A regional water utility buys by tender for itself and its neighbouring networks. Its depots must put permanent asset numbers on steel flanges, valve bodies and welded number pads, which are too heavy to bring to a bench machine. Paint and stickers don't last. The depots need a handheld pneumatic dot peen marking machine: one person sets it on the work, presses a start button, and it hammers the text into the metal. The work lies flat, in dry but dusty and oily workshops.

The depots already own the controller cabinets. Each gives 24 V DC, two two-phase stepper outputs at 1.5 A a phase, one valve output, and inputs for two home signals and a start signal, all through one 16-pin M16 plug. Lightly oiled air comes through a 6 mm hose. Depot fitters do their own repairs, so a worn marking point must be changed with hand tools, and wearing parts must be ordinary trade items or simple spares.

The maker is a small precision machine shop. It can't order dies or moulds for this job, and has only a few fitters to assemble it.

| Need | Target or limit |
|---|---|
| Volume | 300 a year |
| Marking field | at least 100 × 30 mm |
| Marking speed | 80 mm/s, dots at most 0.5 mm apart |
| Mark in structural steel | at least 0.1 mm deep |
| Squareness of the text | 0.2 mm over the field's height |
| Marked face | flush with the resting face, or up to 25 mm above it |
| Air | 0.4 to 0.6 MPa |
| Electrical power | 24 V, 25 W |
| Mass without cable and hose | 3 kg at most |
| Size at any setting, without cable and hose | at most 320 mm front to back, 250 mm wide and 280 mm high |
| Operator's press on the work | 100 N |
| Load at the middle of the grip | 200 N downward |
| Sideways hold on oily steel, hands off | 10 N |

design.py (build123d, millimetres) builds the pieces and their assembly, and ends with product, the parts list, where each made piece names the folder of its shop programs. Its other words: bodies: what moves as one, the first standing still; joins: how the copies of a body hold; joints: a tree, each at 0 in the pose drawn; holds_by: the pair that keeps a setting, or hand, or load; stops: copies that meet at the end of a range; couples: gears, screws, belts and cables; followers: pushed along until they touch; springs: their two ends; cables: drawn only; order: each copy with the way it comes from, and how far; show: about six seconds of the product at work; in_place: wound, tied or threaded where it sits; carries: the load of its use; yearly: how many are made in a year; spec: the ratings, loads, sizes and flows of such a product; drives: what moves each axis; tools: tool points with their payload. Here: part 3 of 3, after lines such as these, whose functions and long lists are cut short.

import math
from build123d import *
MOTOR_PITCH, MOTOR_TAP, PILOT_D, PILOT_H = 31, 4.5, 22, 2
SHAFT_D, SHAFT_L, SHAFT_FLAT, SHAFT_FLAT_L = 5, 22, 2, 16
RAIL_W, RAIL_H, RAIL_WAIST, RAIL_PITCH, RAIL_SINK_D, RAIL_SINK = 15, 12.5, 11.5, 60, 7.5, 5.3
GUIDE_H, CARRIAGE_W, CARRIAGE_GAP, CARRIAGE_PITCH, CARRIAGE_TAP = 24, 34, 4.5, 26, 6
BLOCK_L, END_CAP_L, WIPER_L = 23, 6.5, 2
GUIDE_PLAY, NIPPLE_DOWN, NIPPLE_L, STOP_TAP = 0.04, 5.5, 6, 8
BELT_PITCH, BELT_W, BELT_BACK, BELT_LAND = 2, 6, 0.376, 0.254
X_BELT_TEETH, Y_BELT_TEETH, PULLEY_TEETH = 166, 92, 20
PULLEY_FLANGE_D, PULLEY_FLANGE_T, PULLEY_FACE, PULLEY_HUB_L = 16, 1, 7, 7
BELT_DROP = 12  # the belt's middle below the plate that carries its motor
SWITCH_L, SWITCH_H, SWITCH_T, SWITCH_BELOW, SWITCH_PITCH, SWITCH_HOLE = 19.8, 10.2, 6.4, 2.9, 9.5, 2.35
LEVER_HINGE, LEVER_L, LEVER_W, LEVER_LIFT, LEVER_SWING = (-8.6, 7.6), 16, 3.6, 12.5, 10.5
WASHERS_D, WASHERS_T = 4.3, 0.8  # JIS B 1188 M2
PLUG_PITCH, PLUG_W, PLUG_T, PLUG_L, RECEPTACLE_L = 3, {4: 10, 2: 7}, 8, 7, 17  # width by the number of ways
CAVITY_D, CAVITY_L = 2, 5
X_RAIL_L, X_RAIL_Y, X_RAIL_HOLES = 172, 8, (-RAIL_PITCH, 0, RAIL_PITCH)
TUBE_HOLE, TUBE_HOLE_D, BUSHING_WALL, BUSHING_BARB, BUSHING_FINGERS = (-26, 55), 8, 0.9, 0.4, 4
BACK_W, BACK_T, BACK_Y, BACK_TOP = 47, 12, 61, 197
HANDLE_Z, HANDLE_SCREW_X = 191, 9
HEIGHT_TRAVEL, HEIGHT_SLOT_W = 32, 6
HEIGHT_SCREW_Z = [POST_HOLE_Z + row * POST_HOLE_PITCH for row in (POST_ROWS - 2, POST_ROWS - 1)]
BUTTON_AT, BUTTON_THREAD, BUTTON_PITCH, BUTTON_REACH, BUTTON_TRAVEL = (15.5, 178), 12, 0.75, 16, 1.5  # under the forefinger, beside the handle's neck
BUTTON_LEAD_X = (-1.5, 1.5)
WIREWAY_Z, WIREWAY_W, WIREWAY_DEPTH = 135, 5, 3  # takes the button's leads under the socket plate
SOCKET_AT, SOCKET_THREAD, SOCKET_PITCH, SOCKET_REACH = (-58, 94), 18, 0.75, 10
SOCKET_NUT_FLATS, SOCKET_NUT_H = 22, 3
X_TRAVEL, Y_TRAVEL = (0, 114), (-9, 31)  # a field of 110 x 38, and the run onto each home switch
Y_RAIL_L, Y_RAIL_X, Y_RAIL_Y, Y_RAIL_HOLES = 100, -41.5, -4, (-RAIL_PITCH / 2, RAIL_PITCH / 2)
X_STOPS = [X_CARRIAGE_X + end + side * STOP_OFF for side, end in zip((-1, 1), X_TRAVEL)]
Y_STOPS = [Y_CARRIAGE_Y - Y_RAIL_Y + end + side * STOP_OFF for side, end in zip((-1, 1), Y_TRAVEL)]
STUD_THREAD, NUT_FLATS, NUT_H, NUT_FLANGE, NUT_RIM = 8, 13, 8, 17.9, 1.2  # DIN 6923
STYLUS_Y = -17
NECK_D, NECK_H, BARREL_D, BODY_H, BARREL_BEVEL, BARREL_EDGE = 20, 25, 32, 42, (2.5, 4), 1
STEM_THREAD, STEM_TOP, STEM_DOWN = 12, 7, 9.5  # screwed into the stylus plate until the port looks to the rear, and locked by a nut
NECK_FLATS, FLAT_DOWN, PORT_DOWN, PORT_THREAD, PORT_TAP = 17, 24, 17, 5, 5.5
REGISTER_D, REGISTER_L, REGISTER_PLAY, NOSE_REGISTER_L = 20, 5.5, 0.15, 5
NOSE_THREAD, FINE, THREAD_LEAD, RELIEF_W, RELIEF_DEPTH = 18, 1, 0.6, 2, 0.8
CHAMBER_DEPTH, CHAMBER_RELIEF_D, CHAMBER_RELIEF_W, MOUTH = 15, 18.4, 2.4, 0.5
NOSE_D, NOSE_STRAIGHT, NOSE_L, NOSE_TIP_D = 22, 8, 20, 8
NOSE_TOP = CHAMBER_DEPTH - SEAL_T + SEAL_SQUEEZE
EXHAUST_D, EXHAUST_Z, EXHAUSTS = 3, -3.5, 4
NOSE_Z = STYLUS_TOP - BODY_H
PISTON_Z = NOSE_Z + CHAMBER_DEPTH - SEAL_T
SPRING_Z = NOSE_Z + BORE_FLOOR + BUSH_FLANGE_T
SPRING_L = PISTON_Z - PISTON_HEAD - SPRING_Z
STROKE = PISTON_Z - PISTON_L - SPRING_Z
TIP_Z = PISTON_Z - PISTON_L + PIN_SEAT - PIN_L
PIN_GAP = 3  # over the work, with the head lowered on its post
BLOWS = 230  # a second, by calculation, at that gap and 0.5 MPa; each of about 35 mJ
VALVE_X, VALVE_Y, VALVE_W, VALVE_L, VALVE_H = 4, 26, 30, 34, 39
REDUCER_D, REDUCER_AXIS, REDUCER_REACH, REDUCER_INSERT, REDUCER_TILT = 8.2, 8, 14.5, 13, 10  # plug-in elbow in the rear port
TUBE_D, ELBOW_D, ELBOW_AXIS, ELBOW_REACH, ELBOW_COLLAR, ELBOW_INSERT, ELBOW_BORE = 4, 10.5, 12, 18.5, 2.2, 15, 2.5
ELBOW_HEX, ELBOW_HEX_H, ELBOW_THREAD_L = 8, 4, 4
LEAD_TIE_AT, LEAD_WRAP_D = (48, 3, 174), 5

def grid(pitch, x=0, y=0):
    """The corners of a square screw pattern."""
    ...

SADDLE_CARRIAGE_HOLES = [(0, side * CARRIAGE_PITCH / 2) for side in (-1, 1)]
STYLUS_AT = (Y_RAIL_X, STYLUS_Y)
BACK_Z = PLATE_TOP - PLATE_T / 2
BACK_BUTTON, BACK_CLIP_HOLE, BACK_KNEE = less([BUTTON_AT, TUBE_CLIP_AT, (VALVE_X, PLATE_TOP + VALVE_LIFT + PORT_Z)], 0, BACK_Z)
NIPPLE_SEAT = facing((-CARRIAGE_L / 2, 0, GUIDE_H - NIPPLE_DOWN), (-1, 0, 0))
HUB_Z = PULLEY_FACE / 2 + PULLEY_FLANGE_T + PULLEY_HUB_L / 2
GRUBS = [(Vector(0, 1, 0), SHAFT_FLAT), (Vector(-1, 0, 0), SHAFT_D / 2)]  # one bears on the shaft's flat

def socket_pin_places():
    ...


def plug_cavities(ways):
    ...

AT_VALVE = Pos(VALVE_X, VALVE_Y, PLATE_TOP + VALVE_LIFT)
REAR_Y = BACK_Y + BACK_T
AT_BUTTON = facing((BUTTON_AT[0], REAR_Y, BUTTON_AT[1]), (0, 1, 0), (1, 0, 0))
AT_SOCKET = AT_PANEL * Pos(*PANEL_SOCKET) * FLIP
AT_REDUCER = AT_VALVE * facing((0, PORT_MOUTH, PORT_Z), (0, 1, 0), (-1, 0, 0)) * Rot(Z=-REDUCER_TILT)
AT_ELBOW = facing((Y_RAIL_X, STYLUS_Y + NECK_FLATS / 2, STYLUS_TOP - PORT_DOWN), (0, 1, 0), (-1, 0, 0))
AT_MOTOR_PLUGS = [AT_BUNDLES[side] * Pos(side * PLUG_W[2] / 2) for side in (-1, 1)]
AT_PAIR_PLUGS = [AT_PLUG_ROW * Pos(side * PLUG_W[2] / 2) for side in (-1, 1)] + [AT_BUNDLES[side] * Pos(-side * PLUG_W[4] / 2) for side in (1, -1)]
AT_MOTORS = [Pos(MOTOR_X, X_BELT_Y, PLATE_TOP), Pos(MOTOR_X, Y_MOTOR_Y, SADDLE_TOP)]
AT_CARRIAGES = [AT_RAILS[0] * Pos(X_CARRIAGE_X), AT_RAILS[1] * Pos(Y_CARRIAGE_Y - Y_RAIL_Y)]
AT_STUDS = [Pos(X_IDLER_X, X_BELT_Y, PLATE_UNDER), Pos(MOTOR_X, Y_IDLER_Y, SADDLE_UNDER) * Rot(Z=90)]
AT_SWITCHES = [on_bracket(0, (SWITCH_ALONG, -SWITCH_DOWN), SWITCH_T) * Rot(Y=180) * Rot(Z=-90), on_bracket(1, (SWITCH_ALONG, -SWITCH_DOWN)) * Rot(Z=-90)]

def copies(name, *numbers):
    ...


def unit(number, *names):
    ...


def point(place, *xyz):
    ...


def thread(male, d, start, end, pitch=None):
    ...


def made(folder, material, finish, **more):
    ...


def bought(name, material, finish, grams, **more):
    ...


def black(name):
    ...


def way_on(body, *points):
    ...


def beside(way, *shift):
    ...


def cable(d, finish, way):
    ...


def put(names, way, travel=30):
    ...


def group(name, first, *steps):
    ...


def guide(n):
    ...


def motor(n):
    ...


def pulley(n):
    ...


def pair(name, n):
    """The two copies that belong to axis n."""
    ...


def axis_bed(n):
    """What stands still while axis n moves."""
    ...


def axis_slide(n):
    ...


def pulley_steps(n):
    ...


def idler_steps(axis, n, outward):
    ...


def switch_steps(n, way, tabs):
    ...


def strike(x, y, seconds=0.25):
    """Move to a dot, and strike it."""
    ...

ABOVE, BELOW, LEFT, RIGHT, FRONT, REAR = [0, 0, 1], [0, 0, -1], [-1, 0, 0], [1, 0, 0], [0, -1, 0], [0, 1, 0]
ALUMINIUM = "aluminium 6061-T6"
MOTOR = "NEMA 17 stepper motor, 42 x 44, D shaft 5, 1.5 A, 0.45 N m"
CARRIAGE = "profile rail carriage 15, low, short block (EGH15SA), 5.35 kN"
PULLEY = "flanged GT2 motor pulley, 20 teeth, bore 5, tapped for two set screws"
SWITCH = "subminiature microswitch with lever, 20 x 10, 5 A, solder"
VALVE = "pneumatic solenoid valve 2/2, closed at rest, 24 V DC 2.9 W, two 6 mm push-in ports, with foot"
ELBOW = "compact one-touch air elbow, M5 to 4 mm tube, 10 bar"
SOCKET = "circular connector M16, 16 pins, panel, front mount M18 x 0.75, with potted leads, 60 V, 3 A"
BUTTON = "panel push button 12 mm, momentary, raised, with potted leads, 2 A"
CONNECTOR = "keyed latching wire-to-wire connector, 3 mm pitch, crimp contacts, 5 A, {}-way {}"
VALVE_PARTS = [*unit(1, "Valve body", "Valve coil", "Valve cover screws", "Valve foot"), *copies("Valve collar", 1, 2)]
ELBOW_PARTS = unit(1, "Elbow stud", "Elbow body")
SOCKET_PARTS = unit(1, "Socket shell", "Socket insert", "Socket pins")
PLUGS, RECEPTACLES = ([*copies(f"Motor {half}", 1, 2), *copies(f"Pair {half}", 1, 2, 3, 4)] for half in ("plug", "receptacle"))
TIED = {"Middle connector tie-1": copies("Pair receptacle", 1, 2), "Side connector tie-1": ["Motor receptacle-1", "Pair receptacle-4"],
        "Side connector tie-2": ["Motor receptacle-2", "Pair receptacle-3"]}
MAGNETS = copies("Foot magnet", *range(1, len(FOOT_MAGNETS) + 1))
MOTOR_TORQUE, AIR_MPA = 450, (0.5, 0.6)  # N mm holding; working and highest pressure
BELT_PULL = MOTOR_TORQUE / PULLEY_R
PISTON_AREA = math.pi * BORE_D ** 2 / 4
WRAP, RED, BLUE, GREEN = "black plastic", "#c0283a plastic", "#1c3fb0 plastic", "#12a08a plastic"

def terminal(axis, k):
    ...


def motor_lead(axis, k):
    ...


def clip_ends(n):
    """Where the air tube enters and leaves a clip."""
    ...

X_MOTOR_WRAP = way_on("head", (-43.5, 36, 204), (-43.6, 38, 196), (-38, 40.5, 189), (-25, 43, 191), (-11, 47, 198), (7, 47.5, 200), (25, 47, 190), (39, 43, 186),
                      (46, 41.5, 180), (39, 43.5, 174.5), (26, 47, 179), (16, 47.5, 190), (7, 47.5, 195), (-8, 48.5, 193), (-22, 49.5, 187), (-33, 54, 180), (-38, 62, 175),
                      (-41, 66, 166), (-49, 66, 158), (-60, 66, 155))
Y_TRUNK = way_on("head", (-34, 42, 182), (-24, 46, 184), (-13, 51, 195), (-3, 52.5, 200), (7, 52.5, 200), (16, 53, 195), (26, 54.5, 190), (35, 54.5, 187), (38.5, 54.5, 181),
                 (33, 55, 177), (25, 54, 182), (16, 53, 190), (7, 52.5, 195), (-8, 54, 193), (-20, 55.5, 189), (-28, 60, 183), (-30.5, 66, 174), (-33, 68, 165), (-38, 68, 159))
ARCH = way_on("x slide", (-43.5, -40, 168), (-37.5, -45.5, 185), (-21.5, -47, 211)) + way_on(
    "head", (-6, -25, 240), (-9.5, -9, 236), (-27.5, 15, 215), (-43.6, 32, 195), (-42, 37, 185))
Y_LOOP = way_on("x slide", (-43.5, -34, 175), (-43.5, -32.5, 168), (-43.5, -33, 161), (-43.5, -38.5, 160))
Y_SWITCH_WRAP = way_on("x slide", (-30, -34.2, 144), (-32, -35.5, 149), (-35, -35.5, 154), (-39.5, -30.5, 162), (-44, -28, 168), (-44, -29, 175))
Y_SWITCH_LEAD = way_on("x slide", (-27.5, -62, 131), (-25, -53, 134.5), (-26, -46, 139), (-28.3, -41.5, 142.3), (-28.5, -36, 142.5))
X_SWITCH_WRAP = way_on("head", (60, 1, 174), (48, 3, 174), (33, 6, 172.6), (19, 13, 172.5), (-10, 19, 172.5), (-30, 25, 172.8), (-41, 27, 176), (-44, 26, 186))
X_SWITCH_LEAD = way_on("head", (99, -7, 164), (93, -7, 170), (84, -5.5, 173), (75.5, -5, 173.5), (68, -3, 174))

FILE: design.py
START_LEAD = way_on("head", (25, 50, 175), (34, 52, 173), (42, 57, 176), (52, 60, 174.5), (60, 63.5, 171), (68, 65, 163), (84, 53, 159), (91, 34, 157), (93, 25, 155), (88, 18, 155),
                    (85, 22, 159), (87.5, 38, 159), (83, 56, 153), (68, 68, 144), (46, 71.5, 137), (26, 71.5, WIREWAY_Z), (0, 71.5, WIREWAY_Z), (-21, 71.5, WIREWAY_Z),
                    (-26, 71.5, WIREWAY_Z + 1), (-29.5, 71, 142), (-32, 70.5, 151))
# Soft polyurethane tube. Between its two clips 112 mm roll in an upright loop as X moves: R13 at least, between y 50 and 56, 12 mm over the post with the head right down.
# From the saddle's clip 108 mm swing with Y: R15 at least, in front of the post
AIR_TUBE = (way_on("head", *[point(AT_REDUCER, REDUCER_REACH + along, 0, REDUCER_AXIS) for along in (-REDUCER_INSERT, 0)], (-15.5, 58.5, 180), (-23, 56.7, 175.5),
                   (*TUBE_HOLE, BACK_Z), (-23.3, 53.5, 158.3), *clip_ends(0), (0.6, 52.7, 146.7))
            + way_on("x slide", (3.9, 52.6, 139.5), (2.8, 52.4, 131.6), (-1.8, 52.2, 125), (-8.5, 52, 120.8), (-24, 52, 118.2), (-48, 52, 122.6), (-71, 52, 128.2),
                     *clip_ends(1), (-103, 48, 125), (-110, 38, 115.5), (-108.5, 27, 105))
            + way_on("y slide", (-89.5, 9.5, 89), (-75, 5, 84.5), *[point(AT_ELBOW, ELBOW_REACH + along, 0, ELBOW_AXIS) for along in (0, -ELBOW_INSERT)]))
PHASES = (RED, BLUE, WRAP, GREEN)
# diameter, colour, the end at the device, the way from there
CORES = [
    *[(1.5, colour, way_on("head", motor_lead(0, k), (-44, motor_lead(0, k)[1], 208.5)), X_MOTOR_WRAP) for k, colour in enumerate(PHASES)],
    *[(1.5, colour, way_on("x slide", motor_lead(1, k), (-44.5, motor_lead(1, k)[1], 178.5)), Y_LOOP + ARCH + Y_TRUNK) for k, colour in enumerate(PHASES)],
    *[(1.9, colour, way_on("head", terminal(0, k), (100, -5.5, terminal(0, k)[2] + 1)), X_SWITCH_LEAD + X_SWITCH_WRAP + ARCH[-1:] + Y_TRUNK) for k, colour in enumerate((GREEN, BLUE))],
    *[(1.9, colour, way_on("x slide", terminal(1, k), (-28.5, -62.5, terminal(1, k)[2] + 0.5)), Y_SWITCH_LEAD + Y_SWITCH_WRAP + Y_LOOP + ARCH + Y_TRUNK) for k, colour in enumerate((RED, WRAP))],
    *[(1.5, colour, way_on("head", point(AT_BUTTON, x, 0, -BUTTON_REACH), point(AT_BUTTON, x + 1.5, 0.5, -BUTTON_REACH - 4)), START_LEAD) for x, colour in zip(BUTTON_LEAD_X, (BLUE, GREEN))],
    *[(1.5, colour, way_on("head", point(AT_VALVE, x, VALVE_L / 2, 25), point(AT_VALVE, x + 1, VALVE_L / 2 + 3.5, 23.5)), X_MOTOR_WRAP[5:]) for x, colour in ((-8, RED), (-5, WRAP))],
]
CAVITIES = [place * cavity for places, ways in ((AT_MOTOR_PLUGS, 4), (AT_PAIR_PLUGS, 2)) for place in places for cavity in plug_cavities(ways)]


def core(n, d, colour, device, way):
    """Core n, from its device to its plug; the two cores of a pair lie side by side."""
    side = (0.7, -0.7)[n % 2]
    plug = way_on("head", *[point(CAVITIES[n], 0, 0, PLUG_L + above) for above in (6, 0, -CAVITY_L)])
    return cable(d, colour, device + beside(way, side / 2, side, side) + plug)


def tail(n, colour):
    """The socket's own lead, from pin n + 1 to the receptacle that core n plugs into."""
    pin = AT_SOCKET * socket_pin_places()[n]
    bend = [point(pin, 0, -rise, -SOCKET_REACH - out) for rise, out in ((0, 0), (1.5, 3.5), (6, 5))]
    return cable(1.5, colour, way_on("head", *bend, *[point(CAVITIES[n], 0, 0, -RECEPTACLE_L - under) for under in (5, 0, -CAVITY_L)]))


product = {
    "name": "Handheld pneumatic dot peen marking machine",
    "yearly": 300,
    "pieces": {
        "Foot": made("foot", ALUMINIUM, "aluminium"),
        "Post": made("post", ALUMINIUM, "aluminium"),
        "Handle bracket": made("handle_bracket", ALUMINIUM, "aluminium", threads=[thread(False, BUTTON_THREAD, (*BACK_BUTTON, 0), (*BACK_BUTTON, -BACK_T), BUTTON_PITCH)]),
        "Clamp plate": made("clamp_plate", "steel DC01", "blackened steel"),
        "Socket plate": made("socket_plate", ALUMINIUM, "aluminium"),
        "Handle": made("handle", ALUMINIUM, "#efece4 paint"),
        "Main plate": made("main_plate", ALUMINIUM, "aluminium"),
        "Saddle": made("saddle", ALUMINIUM, "aluminium"),
        "Stylus plate": made("stylus_plate", ALUMINIUM, "aluminium"),
        "Belt jaw": made("belt_jaw", ALUMINIUM, "aluminium"),
        "Belt keeper": made("belt_keeper", ALUMINIUM, "aluminium"),
        "Idler stud": made("idler_stud", "alloy steel 42CrMo4", "blackened steel"),
        "Switch bracket": made("switch_bracket", "steel DC01", "blackened steel"),
        "Wire clip": made("wire_clip", "brass C260", "brass"),
        "Stylus body": made("stylus_body", "steel C45", "#77745f nickel", threads=[
            thread(False, NOSE_THREAD, (0, 0, REGISTER_L - BODY_H), (0, 0, CHAMBER_DEPTH - BODY_H - CHAMBER_RELIEF_W), FINE),
            thread(True, STEM_THREAD, (0, 0, RELIEF_W - STEM_DOWN), (0, 0, STEM_TOP), FINE)]),
        "Stylus nose": made("stylus_nose", "case-hardening steel 16MnCr5", "blackened steel", threads=[thread(True, NOSE_THREAD, (0, 0, NOSE_REGISTER_L + RELIEF_W), (0, 0, NOSE_TOP), FINE)]),
        "Guide bush": made("guide_bush", "phosphor bronze", "bronze"),
        "Piston": made("piston", "alloy steel 42CrMo4", "ground steel"),
        "Return spring": made("return_spring", "spring steel", "spring steel"),
        "Carbide pin": bought("ground tungsten carbide marking pin 3 x 28, 60 degree point", "tungsten carbide", "ground steel", 2.7),
        "Seal ring": bought("flat sealing and buffer washer, polyurethane 90 Shore A, 18 x 6 x 2", "polyurethane rubber", "black rubber", 0.55),
        "Foot magnet": {"bought": "MAGNET 10x3"},
        "X rail": bought(f"profile rail 15, low (EGR15U), {X_RAIL_L} long, tapped for stops", "bearing steel", "ground steel", 215,
                         threads=[thread(False, 3, (x, 0, RAIL_H), (x, 0, RAIL_H - STOP_TAP)) for x in X_STOPS]),
        "Y rail": bought(f"profile rail 15, low (EGR15U), {Y_RAIL_L} long, tapped for stops", "bearing steel", "ground steel", 125,
                         threads=[thread(False, 3, (x, 0, RAIL_H), (x, 0, RAIL_H - STOP_TAP)) for x in Y_STOPS]),
        "Carriage block": bought(CARRIAGE, "bearing steel", "ground steel", 78,
                                 threads=[thread(False, 4, (0, y, GUIDE_H), (0, y, GUIDE_H - CARRIAGE_TAP)) for _, y in SADDLE_CARRIAGE_HOLES]),
        "Carriage end caps": bought(CARRIAGE, "acetal (POM)", "#0b8f4f plastic", 8, threads=[thread(False, 4, point(NIPPLE_SEAT, 0, 0, -WIPER_L), point(NIPPLE_SEAT, 0, 0, -NIPPLE_L - 1.5))]),
        "Carriage wipers": bought(CARRIAGE, "steel, with NBR lips", "black plastic", 3.5),
        "Carriage nipple": bought(CARRIAGE, "brass", "brass", 1.2, threads=[thread(True, 4, point(NIPPLE_SEAT, 0, 0, 0), point(NIPPLE_SEAT, 0, 0, -NIPPLE_L))]),
        "Motor caps": bought(MOTOR, "die-cast aluminium", "black paint", 58, threads=[thread(False, 3, (*p, 0), (*p, MOTOR_TAP)) for p in grid(MOTOR_PITCH)]),
        "Motor stator": bought(MOTOR, "laminated steel", "black paint", 165),
        "Motor rotor": bought(MOTOR, "steel", "ground steel", 85),
        "Motor bearing": bought(MOTOR, "bearing steel", "ground steel", 1),
        "Motor case screws": bought(MOTOR, "steel", "zinc steel", 1.6),
        "Drive pulley": bought(PULLEY, "aluminium 6061", "aluminium", 6, threads=[
            thread(False, 3, way * SHAFT_D / 2 + Vector(0, 0, HUB_Z), way * PULLEY_FLANGE_D / 2 + Vector(0, 0, HUB_Z)) for way, _ in GRUBS]),
        "Pulley set screw": black("ISO4026 M3x5"),
        "Idler pulley": bought("timing idler pulley GT2, 20 teeth, 6 mm belt, bore 9", "aluminium 6061", "aluminium", 1.6),
        "Bearing inner ring": {"bought": "BEARING 684"},
        "Bearing outer ring": {"bought": "BEARING 684"},
        "Idler clip": {"bought": "DIN6799 3.2"},
        "X belt": bought("timing belt GT2, 6 wide, glass-fibre cords, endless, 332 long, 166 teeth", "rubber", "black rubber", 3, flexible=True),
        "Y belt": bought("timing belt GT2, 6 wide, glass-fibre cords, endless, 184 long, 92 teeth", "rubber", "black rubber", 1.7, flexible=True),
        "Idler nut": bought("flange nut M8, class 8, zinc plated, DIN 6923", "steel, class 8", "zinc steel", 7.9, threads=[thread(False, STUD_THREAD, (0, 0, 0), (0, 0, NUT_H))]),
        "Home switch case": bought(SWITCH, "pbt", "black plastic", 1.3),
        "Home switch lever": bought(SWITCH, "stainless steel 301", "stainless steel", 0.15),
        "Home switch terminals": bought(SWITCH, "brass", "silver-plated", 0.28),
        "Terminal sleeve": bought("heat-shrink sleeve 3.2, 6 long", "polyolefin", "black plastic", 0.05),
        "Valve body": bought(VALVE, "pbt", "#d9d4c3 plastic", 28),
        "Valve coil": bought(VALVE, "pbt", "#e6e1d1 plastic", 36),
        "Valve cover screws": bought(VALVE, "steel", "zinc steel", 1),
        "Valve collar": bought(VALVE, "acetal (POM)", "#e6e1d1 plastic", 0.5),
        "Valve foot": bought(VALVE, "steel", "zinc steel", 13),
        "Reducer elbow": bought("plug-in reducer elbow for air, 6 mm stem to 4 mm one-touch tube, 10 bar", "pbt", "black plastic", 1.6),
        "Elbow stud": bought(ELBOW, "brass", "nickel", 2.5, threads=[thread(True, PORT_THREAD, (0, 0, 0), (0, 0, -ELBOW_THREAD_L))]),
        "Elbow body": bought(ELBOW, "pbt", "black plastic", 2.7),
        "Socket shell": bought(SOCKET, "brass, nickel plated", "nickel", 14, threads=[thread(True, SOCKET_THREAD, (0, 0, 0), (0, 0, -SOCKET_REACH), SOCKET_PITCH)]),
        "Socket insert": bought(SOCKET, "pbt", "black plastic", 2),

        "Socket pins": bought(SOCKET, "brass, gold plated", "brass", 1.7),
        "Socket nut": bought("panel nut M18 x 0.75, 22 across flats, 3 high", "brass, nickel plated", "nickel", 4, threads=[thread(False, SOCKET_THREAD, (0, 0, 0), (0, 0, SOCKET_NUT_H), SOCKET_PITCH)]),
        "Motor receptacle": bought(CONNECTOR.format(4, "receptacle"), "pa66", "black plastic", 1.3),
        "Motor plug": bought(CONNECTOR.format(4, "plug"), "pa66", "black plastic", 1),
        "Pair receptacle": bought(CONNECTOR.format(2, "receptacle"), "pa66", "black plastic", 0.9),
        "Pair plug": bought(CONNECTOR.format(2, "plug"), "pa66", "black plastic", 0.7),
        "Start button body": bought(BUTTON, "stainless steel 304", "stainless steel", 5, threads=[thread(True, BUTTON_THREAD, (0, 0, 0), (0, 0, -BACK_T), BUTTON_PITCH)]),
        "Start button cap": bought(BUTTON, "stainless steel 304", "stainless steel", 0.8),
        "Tube bush": bought("nylon snap grommet for an 8 mm hole, 6 mm panel", "pa66", "black plastic", 0.2, flexible=True),
        "Tube clip": bought("nylon P-clip 4 mm, 10 wide, M4, black", "pa6", "black plastic", 0.55, flexible=True),
        "Supply clip": bought("nylon P-clip 6 mm, 10 wide, M4, black", "pa6", "black plastic", 0.65, flexible=True),
        "Clip spacer": bought("aluminium round spacer M4 x 5, plain, outside 8", "aluminium", "aluminium", 0.48),
        "X motor tie": bought("cable tie 3.6 x 200, nylon, 180 N", "pa66", "white plastic", 0.9, flexible=True),
        "Y motor tie": bought("cable tie 3.6 x 200, nylon, 180 N", "pa66", "white plastic", 0.9, flexible=True),
        "Harness tie": bought("cable tie 3.6 x 140, nylon, 180 N", "pa66", "white plastic", 0.5, flexible=True),
        "Trunk tie": bought("cable tie 3.6 x 100, nylon, 180 N", "pa66", "white plastic", 0.35, flexible=True),
        "Middle connector tie": bought("cable tie 3.6 x 100, nylon, 180 N", "pa66", "white plastic", 0.35, flexible=True),
        "Side connector tie": bought("cable tie 3.6 x 100, nylon, 180 N", "pa66", "white plastic", 0.4, flexible=True),
        "Lead tie": bought("cable tie 3.6 x 100, nylon, 180 N", "pa66", "white plastic", 0.3, flexible=True),
        "Foot screw": black("ISO10642 M5x16"),
        "Height screw": black("ISO4762 M5x25"),
        "Handle screw": black("ISO4762 M4x20"),
        "Plate screw": black("ISO4762 M4x16"),
        "Tension screw": black("ISO4762 M4x16"),
        "Rail screw": black("ISO4762 M4x12"),
        "Carriage screw": black("ISO4762 M4x12"),
        "Socket plate screw": black("ISO4762 M4x12"),
        "Stylus plate screw": black("ISO4762 M4x8"),
        "Long clip screw": black("ISO7380 M4x16"),
        "Short clip screw": black("ISO7380 M4x10"),
        "Bracket screw": black("ISO4762 M4x8"),
        "Y motor screw": black("ISO4762 M3x12"),
        "X motor screw": black("ISO4762 M3x10"),
        "Jaw screw": black("ISO4762 M3x10"),
        "Keeper screw": black("ISO4762 M3x10"),
        "Stop screw": black("ISO4762 M3x6"),
        "Valve screw": black("ISO4762 M3x6"),
        "Stylus nut": black("ISO4035 M12x1"),
        "Nose lock screw": black("ISO4026 M3x8"),
        "Switch screw": bought("pan head screw M2 x 10 with captive spring and plain washer, JIS B 1188", "steel", "zinc steel", 0.4,
                               threads=[thread(True, 2, (0, 0, -WASHERS_T), (0, 0, -10))]),
    },
    "bodies": {
        "foot": [*unit(1, "Foot", "Post", "Clamp plate"), *MAGNETS, *copies("Foot screw", 1, 2), *copies("Height screw", 1, 2, 3, 4)],
        "head": [*unit(1, "Main plate", "Handle bracket", "Handle", "X rail", "X belt", "Start button body", "Tube bush", "X motor tie", "Harness tie", "Trunk tie", "Lead tie",
                       "Socket plate", "Socket nut", "Reducer elbow", "Tube clip", "Clip spacer", "Supply clip"),
                 *axis_bed(1), *VALVE_PARTS, *SOCKET_PARTS, *PLUGS, *RECEPTACLES, *TIED, *copies("Socket plate screw", 1, 2), *copies("Long clip screw", 1, 2),
                 *copies("Handle screw", 1, 2), *copies("Plate screw", 1, 2, 3), *copies("Rail screw", 1, 2, 3), *copies("X motor screw", 1, 2, 3, 4), *copies("Valve screw", 1, 2)],
        "x slide": [*unit(1, "Saddle", "Y rail", "Y belt", "Y motor tie", "Short clip screw"), "Tube clip-2", *axis_slide(1), *axis_bed(2),
                    *copies("Carriage screw", 1, 2), *copies("Rail screw", 4, 5), *copies("Y motor screw", 1, 2, 3, 4)],
        "y slide": [*unit(1, "Stylus plate", "Stylus body", "Stylus nut", "Stylus nose", "Seal ring", "Guide bush", "Return spring", "Nose lock screw"),
                    *axis_slide(2), *ELBOW_PARTS, *copies("Stylus plate screw", 1, 2)],
        "pin": ["Piston-1", "Carbide pin-1"],
        "x rotor": ["Motor rotor-1", *pulley(1)],
        "y rotor": ["Motor rotor-2", *pulley(2)],
        "x idler": ["Idler pulley-1", *pair("Bearing outer ring", 1)],
        "y idler": ["Idler pulley-2", *pair("Bearing outer ring", 2)],
        "x lever": ["Home switch lever-1"],
        "y lever": ["Home switch lever-2"],
        "button": ["Start button cap-1"],
    },
    "joins": [
        ["Guide bush-1", "Stylus nose-1", "glue"],  # retaining compound, cured with the piston in place
        ["Carbide pin-1", "Piston-1", "solder"],  # silver brazed in a jig; the head is then hardened, and ground true to the pin
        *[[magnet, "Foot-1", "glue"] for magnet in MAGNETS],
        *[[f"Bearing outer ring-{k}", f"Idler pulley-{(k + 1) // 2}", "press"] for k in (1, 2, 3, 4)],  # the idler is sold with its bearings in it
        ["Tube bush-1", "Main plate-1", "snap"],
        *[[plug, receptacle, "snap"] for plug, receptacle in zip(PLUGS, RECEPTACLES)],
        *[[tie, held, "tie"] for tie, bundle in TIED.items() for held in ["Socket plate-1", *bundle]],
        ["Socket insert-1", "Socket shell-1", "press"],  # as sold
        ["Socket pins-1", "Socket insert-1", "press"],  # as sold
        *[[sleeve, f"Home switch terminals-{n}", "press"] for n in (1, 2) for sleeve in pair("Terminal sleeve", n)],  # shrunk on
        ["Elbow body-1", "Elbow stud-1", "press"],  # captive on its stud, and free to swivel
        *[[f"{axis} motor tie-1", f"Motor stator-{n}", "tie"] for n, axis in enumerate("XY", 1)],
    ],
    "joints": [
        {"name": "height", "type": "slide", "on": "foot", "moves": "head", "at": [0, BACK_Y, HEIGHT_SCREW_Z[1]], "axis": ABOVE, "range": [-HEIGHT_TRAVEL, 0],
         "holds_by": ["Post-1", "Handle bracket-1"]},  # the four height screws clamp the two together
        {"name": "x", "type": "slide", "on": "head", "moves": "x slide", "at": point(AT_CARRIAGES[0], 0, 0, RAIL_H), "axis": RIGHT, "range": list(X_TRAVEL)},
        {"name": "y", "type": "slide", "on": "x slide", "moves": "y slide", "at": point(AT_CARRIAGES[1], 0, 0, RAIL_H), "axis": REAR, "range": list(Y_TRAVEL)},
        {"name": "pin", "type": "slide", "on": "y slide", "moves": "pin", "at": [*STYLUS_AT, PISTON_Z], "axis": BELOW, "range": [0, STROKE]},
        {"name": "x motor", "type": "hinge", "on": "head", "moves": "x rotor", "at": point(AT_MOTORS[0], 0, 0, 0), "axis": ABOVE},
        {"name": "y motor", "type": "hinge", "on": "x slide", "moves": "y rotor", "at": point(AT_MOTORS[1], 0, 0, 0), "axis": ABOVE},
        {"name": "x idler", "type": "hinge", "on": "head", "moves": "x idler", "at": point(AT_STUDS[0], 0, 0, -BELT_DROP), "axis": ABOVE},
        {"name": "y idler", "type": "hinge", "on": "x slide", "moves": "y idler", "at": point(AT_STUDS[1], 0, 0, -BELT_DROP), "axis": ABOVE},
        {"name": "x home", "type": "hinge", "on": "head", "moves": "x lever", "at": point(AT_SWITCHES[0], *LEVER_HINGE, SWITCH_T / 2), "axis": FRONT, "range": [0, LEVER_SWING]},
        {"name": "y home", "type": "hinge", "on": "x slide", "moves": "y lever", "at": point(AT_SWITCHES[1], *LEVER_HINGE, SWITCH_T / 2), "axis": LEFT, "range": [0, LEVER_SWING]},
        {"name": "start", "type": "slide", "on": "head", "moves": "button", "at": point(AT_BUTTON, 0, 0, 0), "axis": FRONT, "range": [0, BUTTON_TRAVEL]},
    ],
    "stops": [
        {"joint": "height", "at": 0, "between": ["Handle bracket-1", "Height screw-1"]},
        {"joint": "height", "at": -HEIGHT_TRAVEL, "between": ["Handle bracket-1", "Height screw-3"]},
        *[{"joint": "x", "at": end, "between": ["Carriage wipers-1", stop]} for end, stop in zip(X_TRAVEL, pair("Stop screw", 1))],
        *[{"joint": "y", "at": end, "between": ["Carriage wipers-2", stop]} for end, stop in zip(Y_TRAVEL, pair("Stop screw", 2))],
        {"joint": "pin", "at": 0, "between": ["Piston-1", "Seal ring-1"]},
        {"joint": "pin", "at": STROKE, "between": ["Piston-1", "Guide bush-1"]},
    ],
    "couples": [
        *[{"follows": f"{axis} motor", "drive": axis, "between": [f"Drive pulley-{n}", f"Belt jaw-{n}"], "ratio": -360 / (PULLEY_TEETH * BELT_PITCH), "belt": f"{axis.upper()} belt-1"} for n, axis in enumerate("xy", 1)],
        *[{"follows": f"{axis} idler", "drive": f"{axis} motor", "between": [f"Idler pulley-{n}", f"Drive pulley-{n}"], "belt": f"{axis.upper()} belt-1"} for n, axis in enumerate("xy", 1)],
    ],
    "followers": [{"joint": f"{axis} home", "between": [f"Home switch lever-{n}", f"Carriage wipers-{n}"], "toward": -1} for n, axis in enumerate("xy", 1)],
    "springs": [{"copy": "Return spring-1", "from": ["y slide", [*STYLUS_AT, SPRING_Z]], "to": ["pin", [*STYLUS_AT, SPRING_Z + SPRING_L]]}],
    "drives": [
        *[{"joint": axis, "by": [f"Motor stator-{n}", f"Motor rotor-{n}"], "rated": round(BELT_PULL / 3), "peak": int(BELT_PULL), "speed": 80, "brake": False} for n, axis in enumerate("xy", 1)],
        {"joint": "pin", "by": ["Stylus nose-1", "Piston-1"], "rated": int(PISTON_AREA * AIR_MPA[0]), "peak": int(PISTON_AREA * AIR_MPA[1]), "speed": 2 * PIN_GAP * BLOWS, "brake": False},
    ],
    "tools": [{"on": "Carbide pin-1", "at": [*STYLUS_AT, TIP_Z], "payload_kg": 0}],  # it carries nothing but its own stylus
    # Supply: 24 V DC, 3 A, from the controller's cabinet, which holds the fuse, the drivers and the emergency stop; the stop cuts both drivers and the valve.
    # Nothing on the head is above 24 V, so it has no earth core.
    # Socket pins 1-4: X motor, chopper driver at 1.5 A a phase. 5-8: Y motor, likewise, over the arch.
    # 9-10: X home switch and 11-12: Y home switch, to 24 V inputs of 10 mA. 13-14: start button, likewise.
    # 15-16: valve coil, 24 V 0.12 A, from a transistor output with a flywheel diode. All cores are 0.34 mm2.
    # Each device's lead ends in a keyed plug on the socket plate, where it is joined to the socket's own leads; the plugs are numbered by their first pin.
    # Air: 0.4 to 0.6 MPa, 85 to 130 l/min, lightly oiled, into the valve's front port, and on through the reducer elbow and the 4 mm tube to the stylus.
    # The 6 mm supply hose belongs to the controller, like the cable. It ends in a plug-in elbow, turned to the right, which stands 14 mm out of the port,
    # where the Y motor leaves 16; it runs back over the main plate, and the supply clip takes its pull off the valve.
    "cables": [
        *[core(n, *entry) for n, entry in enumerate(CORES)],
        *[tail(n, colour) for n, (_, colour, *_) in enumerate(CORES)],
        cable(6, WRAP, X_MOTOR_WRAP),
        cable(6, WRAP, Y_LOOP + ARCH + Y_TRUNK),
        cable(LEAD_WRAP_D, WRAP, X_SWITCH_WRAP),
        cable(LEAD_WRAP_D, WRAP, Y_SWITCH_WRAP),
        cable(TUBE_D, WRAP, AIR_TUBE),
    ],
    # Every screw and nut on metal takes medium thread lock, the stylus's stem and nut too (12 N m), save those that are set in use: height, tension and nose screws.
    # Rails and carriages are pushed against their ribs while their screws are tightened.
    # Each endless belt is laid on with its idler drawn in, and tensioned to 12 N a run; only then is the idler nut tightened, to 10 N m
    # The Y belt is set while the saddle is off its carriage, in service too: carriage, belt jaw and main plate shut its idler nut in.
    "order": [
        {"put": ["Main plate-1"]}, put("Tube bush-1", ABOVE),
        put([*motor(1), "Motor rotor-1"], ABOVE), put(copies("X motor screw", 1, 2, 3, 4), BELOW), *pulley_steps(1),
        *idler_steps("X", 1, RIGHT), {"put": ["X belt-1"], "in_place": "wound"},
        put("X rail-1", BELOW), put(copies("Rail screw", 1, 2, 3), BELOW), put("Stop screw-1", BELOW), put(guide(1), RIGHT, 175), put("Stop screw-2", BELOW),
        group("saddle", "Saddle-1", put("Belt jaw-1", ABOVE), put(pair("Jaw screw", 1), BELOW),
              put([*motor(2), "Motor rotor-2"], ABOVE), put(copies("Y motor screw", 1, 2, 3, 4), BELOW), *pulley_steps(2), *idler_steps("Y", 2, REAR),
              {"put": ["Y belt-1"], "in_place": "wound"}, put("Tube clip-2", BELOW), put("Short clip screw-1", BELOW)),
        put("@saddle", BELOW, 60), put(pair("Carriage screw", 1), BELOW), put("Belt keeper-1", REAR), put(pair("Keeper screw", 1), REAR),
        put("Y rail-1", BELOW), put(copies("Rail screw", 4, 5), BELOW), put(guide(2), REAR, 90), put(pair("Stop screw", 2), BELOW),
        group("stylus plate", "Stylus plate-1", put("Belt jaw-2", ABOVE), put(pair("Jaw screw", 2), BELOW)),
        put("@stylus plate", BELOW), put(copies("Stylus plate screw", 1, 2), BELOW), put("Belt keeper-2", LEFT), put(pair("Keeper screw", 2), LEFT),
        *switch_steps(1, FRONT, RIGHT), *switch_steps(2, RIGHT, FRONT),
        group("stylus", "Stylus body-1", put("Stylus nut-1", ABOVE)), put("@stylus", BELOW), put(ELBOW_PARTS, REAR), put("Seal ring-1", BELOW),
        group("pin", "Piston-1", put("Carbide pin-1", BELOW)),
        group("nose", "Stylus nose-1", put("Guide bush-1", ABOVE, 40), put("Return spring-1", ABOVE), put("@pin", ABOVE, 45)),
        put("@nose", BELOW), put("Nose lock screw-1", RIGHT),
        put(VALVE_PARTS, ABOVE), put(copies("Valve screw", 1, 2), ABOVE), put("Reducer elbow-1", REAR),
        group("handle", "Handle bracket-1", put(["Start button body-1", "Start button cap-1"], REAR), put("Handle-1", REAR), put(copies("Handle screw", 1, 2), FRONT),
              put("Clip spacer-1", FRONT), put("Tube clip-1", FRONT), put("Long clip screw-1", FRONT)),
        put("@handle", REAR), put(copies("Plate screw", 1, 2, 3), REAR),
        group("socket", "Socket plate-1", put(SOCKET_PARTS, REAR), put("Socket nut-1", FRONT), *[put(receptacle, FRONT) for receptacle in RECEPTACLES],
              {"put": list(TIED), "in_place": "tied"}),
        put("@socket", REAR), put(copies("Socket plate screw", 1, 2), REAR), put("Supply clip-1", REAR), put("Long clip screw-2", REAR),
        *[put(plug, ABOVE, 12) for plug in PLUGS],
        *[{"put": [tie], "in_place": "tied"} for tie in unit(1, "X motor tie", "Y motor tie", "Harness tie", "Trunk tie", "Lead tie")],
        group("foot", "Foot-1", put(MAGNETS, BELOW, 10), put("Post-1", ABOVE), put(copies("Foot screw", 1, 2), BELOW)),
        put("@foot", BELOW, 80), put("Clamp plate-1", REAR), put(copies("Height screw", 1, 2, 3, 4), REAR),
    ],
    "show": [
        {"move": {"height": PIN_GAP - TIP_Z}, "seconds": 0.7},
        {"move": {"start": BUTTON_TRAVEL}, "seconds": 0.15},
        {"move": {"start": 0, "x": X_TRAVEL[1], "y": Y_TRAVEL[0]}, "seconds": 1.4},
        *strike(100, 28, 0.5), *strike(88, 0, 0.35), *strike(76, 28, 0.35),
        *strike(56, 0, 0.35), *strike(32, 0, 0.3), *strike(56, 28, 0.35), *strike(32, 28, 0.3),
        {"move": {"x": 0, "y": 0}, "seconds": 0.5},
    ],
    "carries": [{"on": ["Handle bracket-1"], "newtons": 100}],  # the operator presses the foot on the work
    "spec": {
        "grams": 2700,
        "volts": 24,
        "watts": 25,
        "loads": [{"on": "Handle-1", "newtons": 200, "way": BELOW, "at": [0, REAR_Y + 85, HANDLE_Z]}, {"in": "Stylus body-1", "bar": 10 * AIR_MPA[1]}],
        # The stylus's own passage, which its piston opens and shuts; the valve and the tube lie before it.
        "flows": [{"of": "air", "bar": 10 * AIR_MPA[1], "in": point(AT_ELBOW, ELBOW_REACH - 2, 0, ELBOW_AXIS), "out": [Y_RAIL_X + NOSE_D / 2 - 1.5, STYLUS_Y, NOSE_Z + EXHAUST_Z],
                   "open": {"pin": PIN_GAP}, "shut": {"pin": 0}, "bore": 1.5}],
    },
}
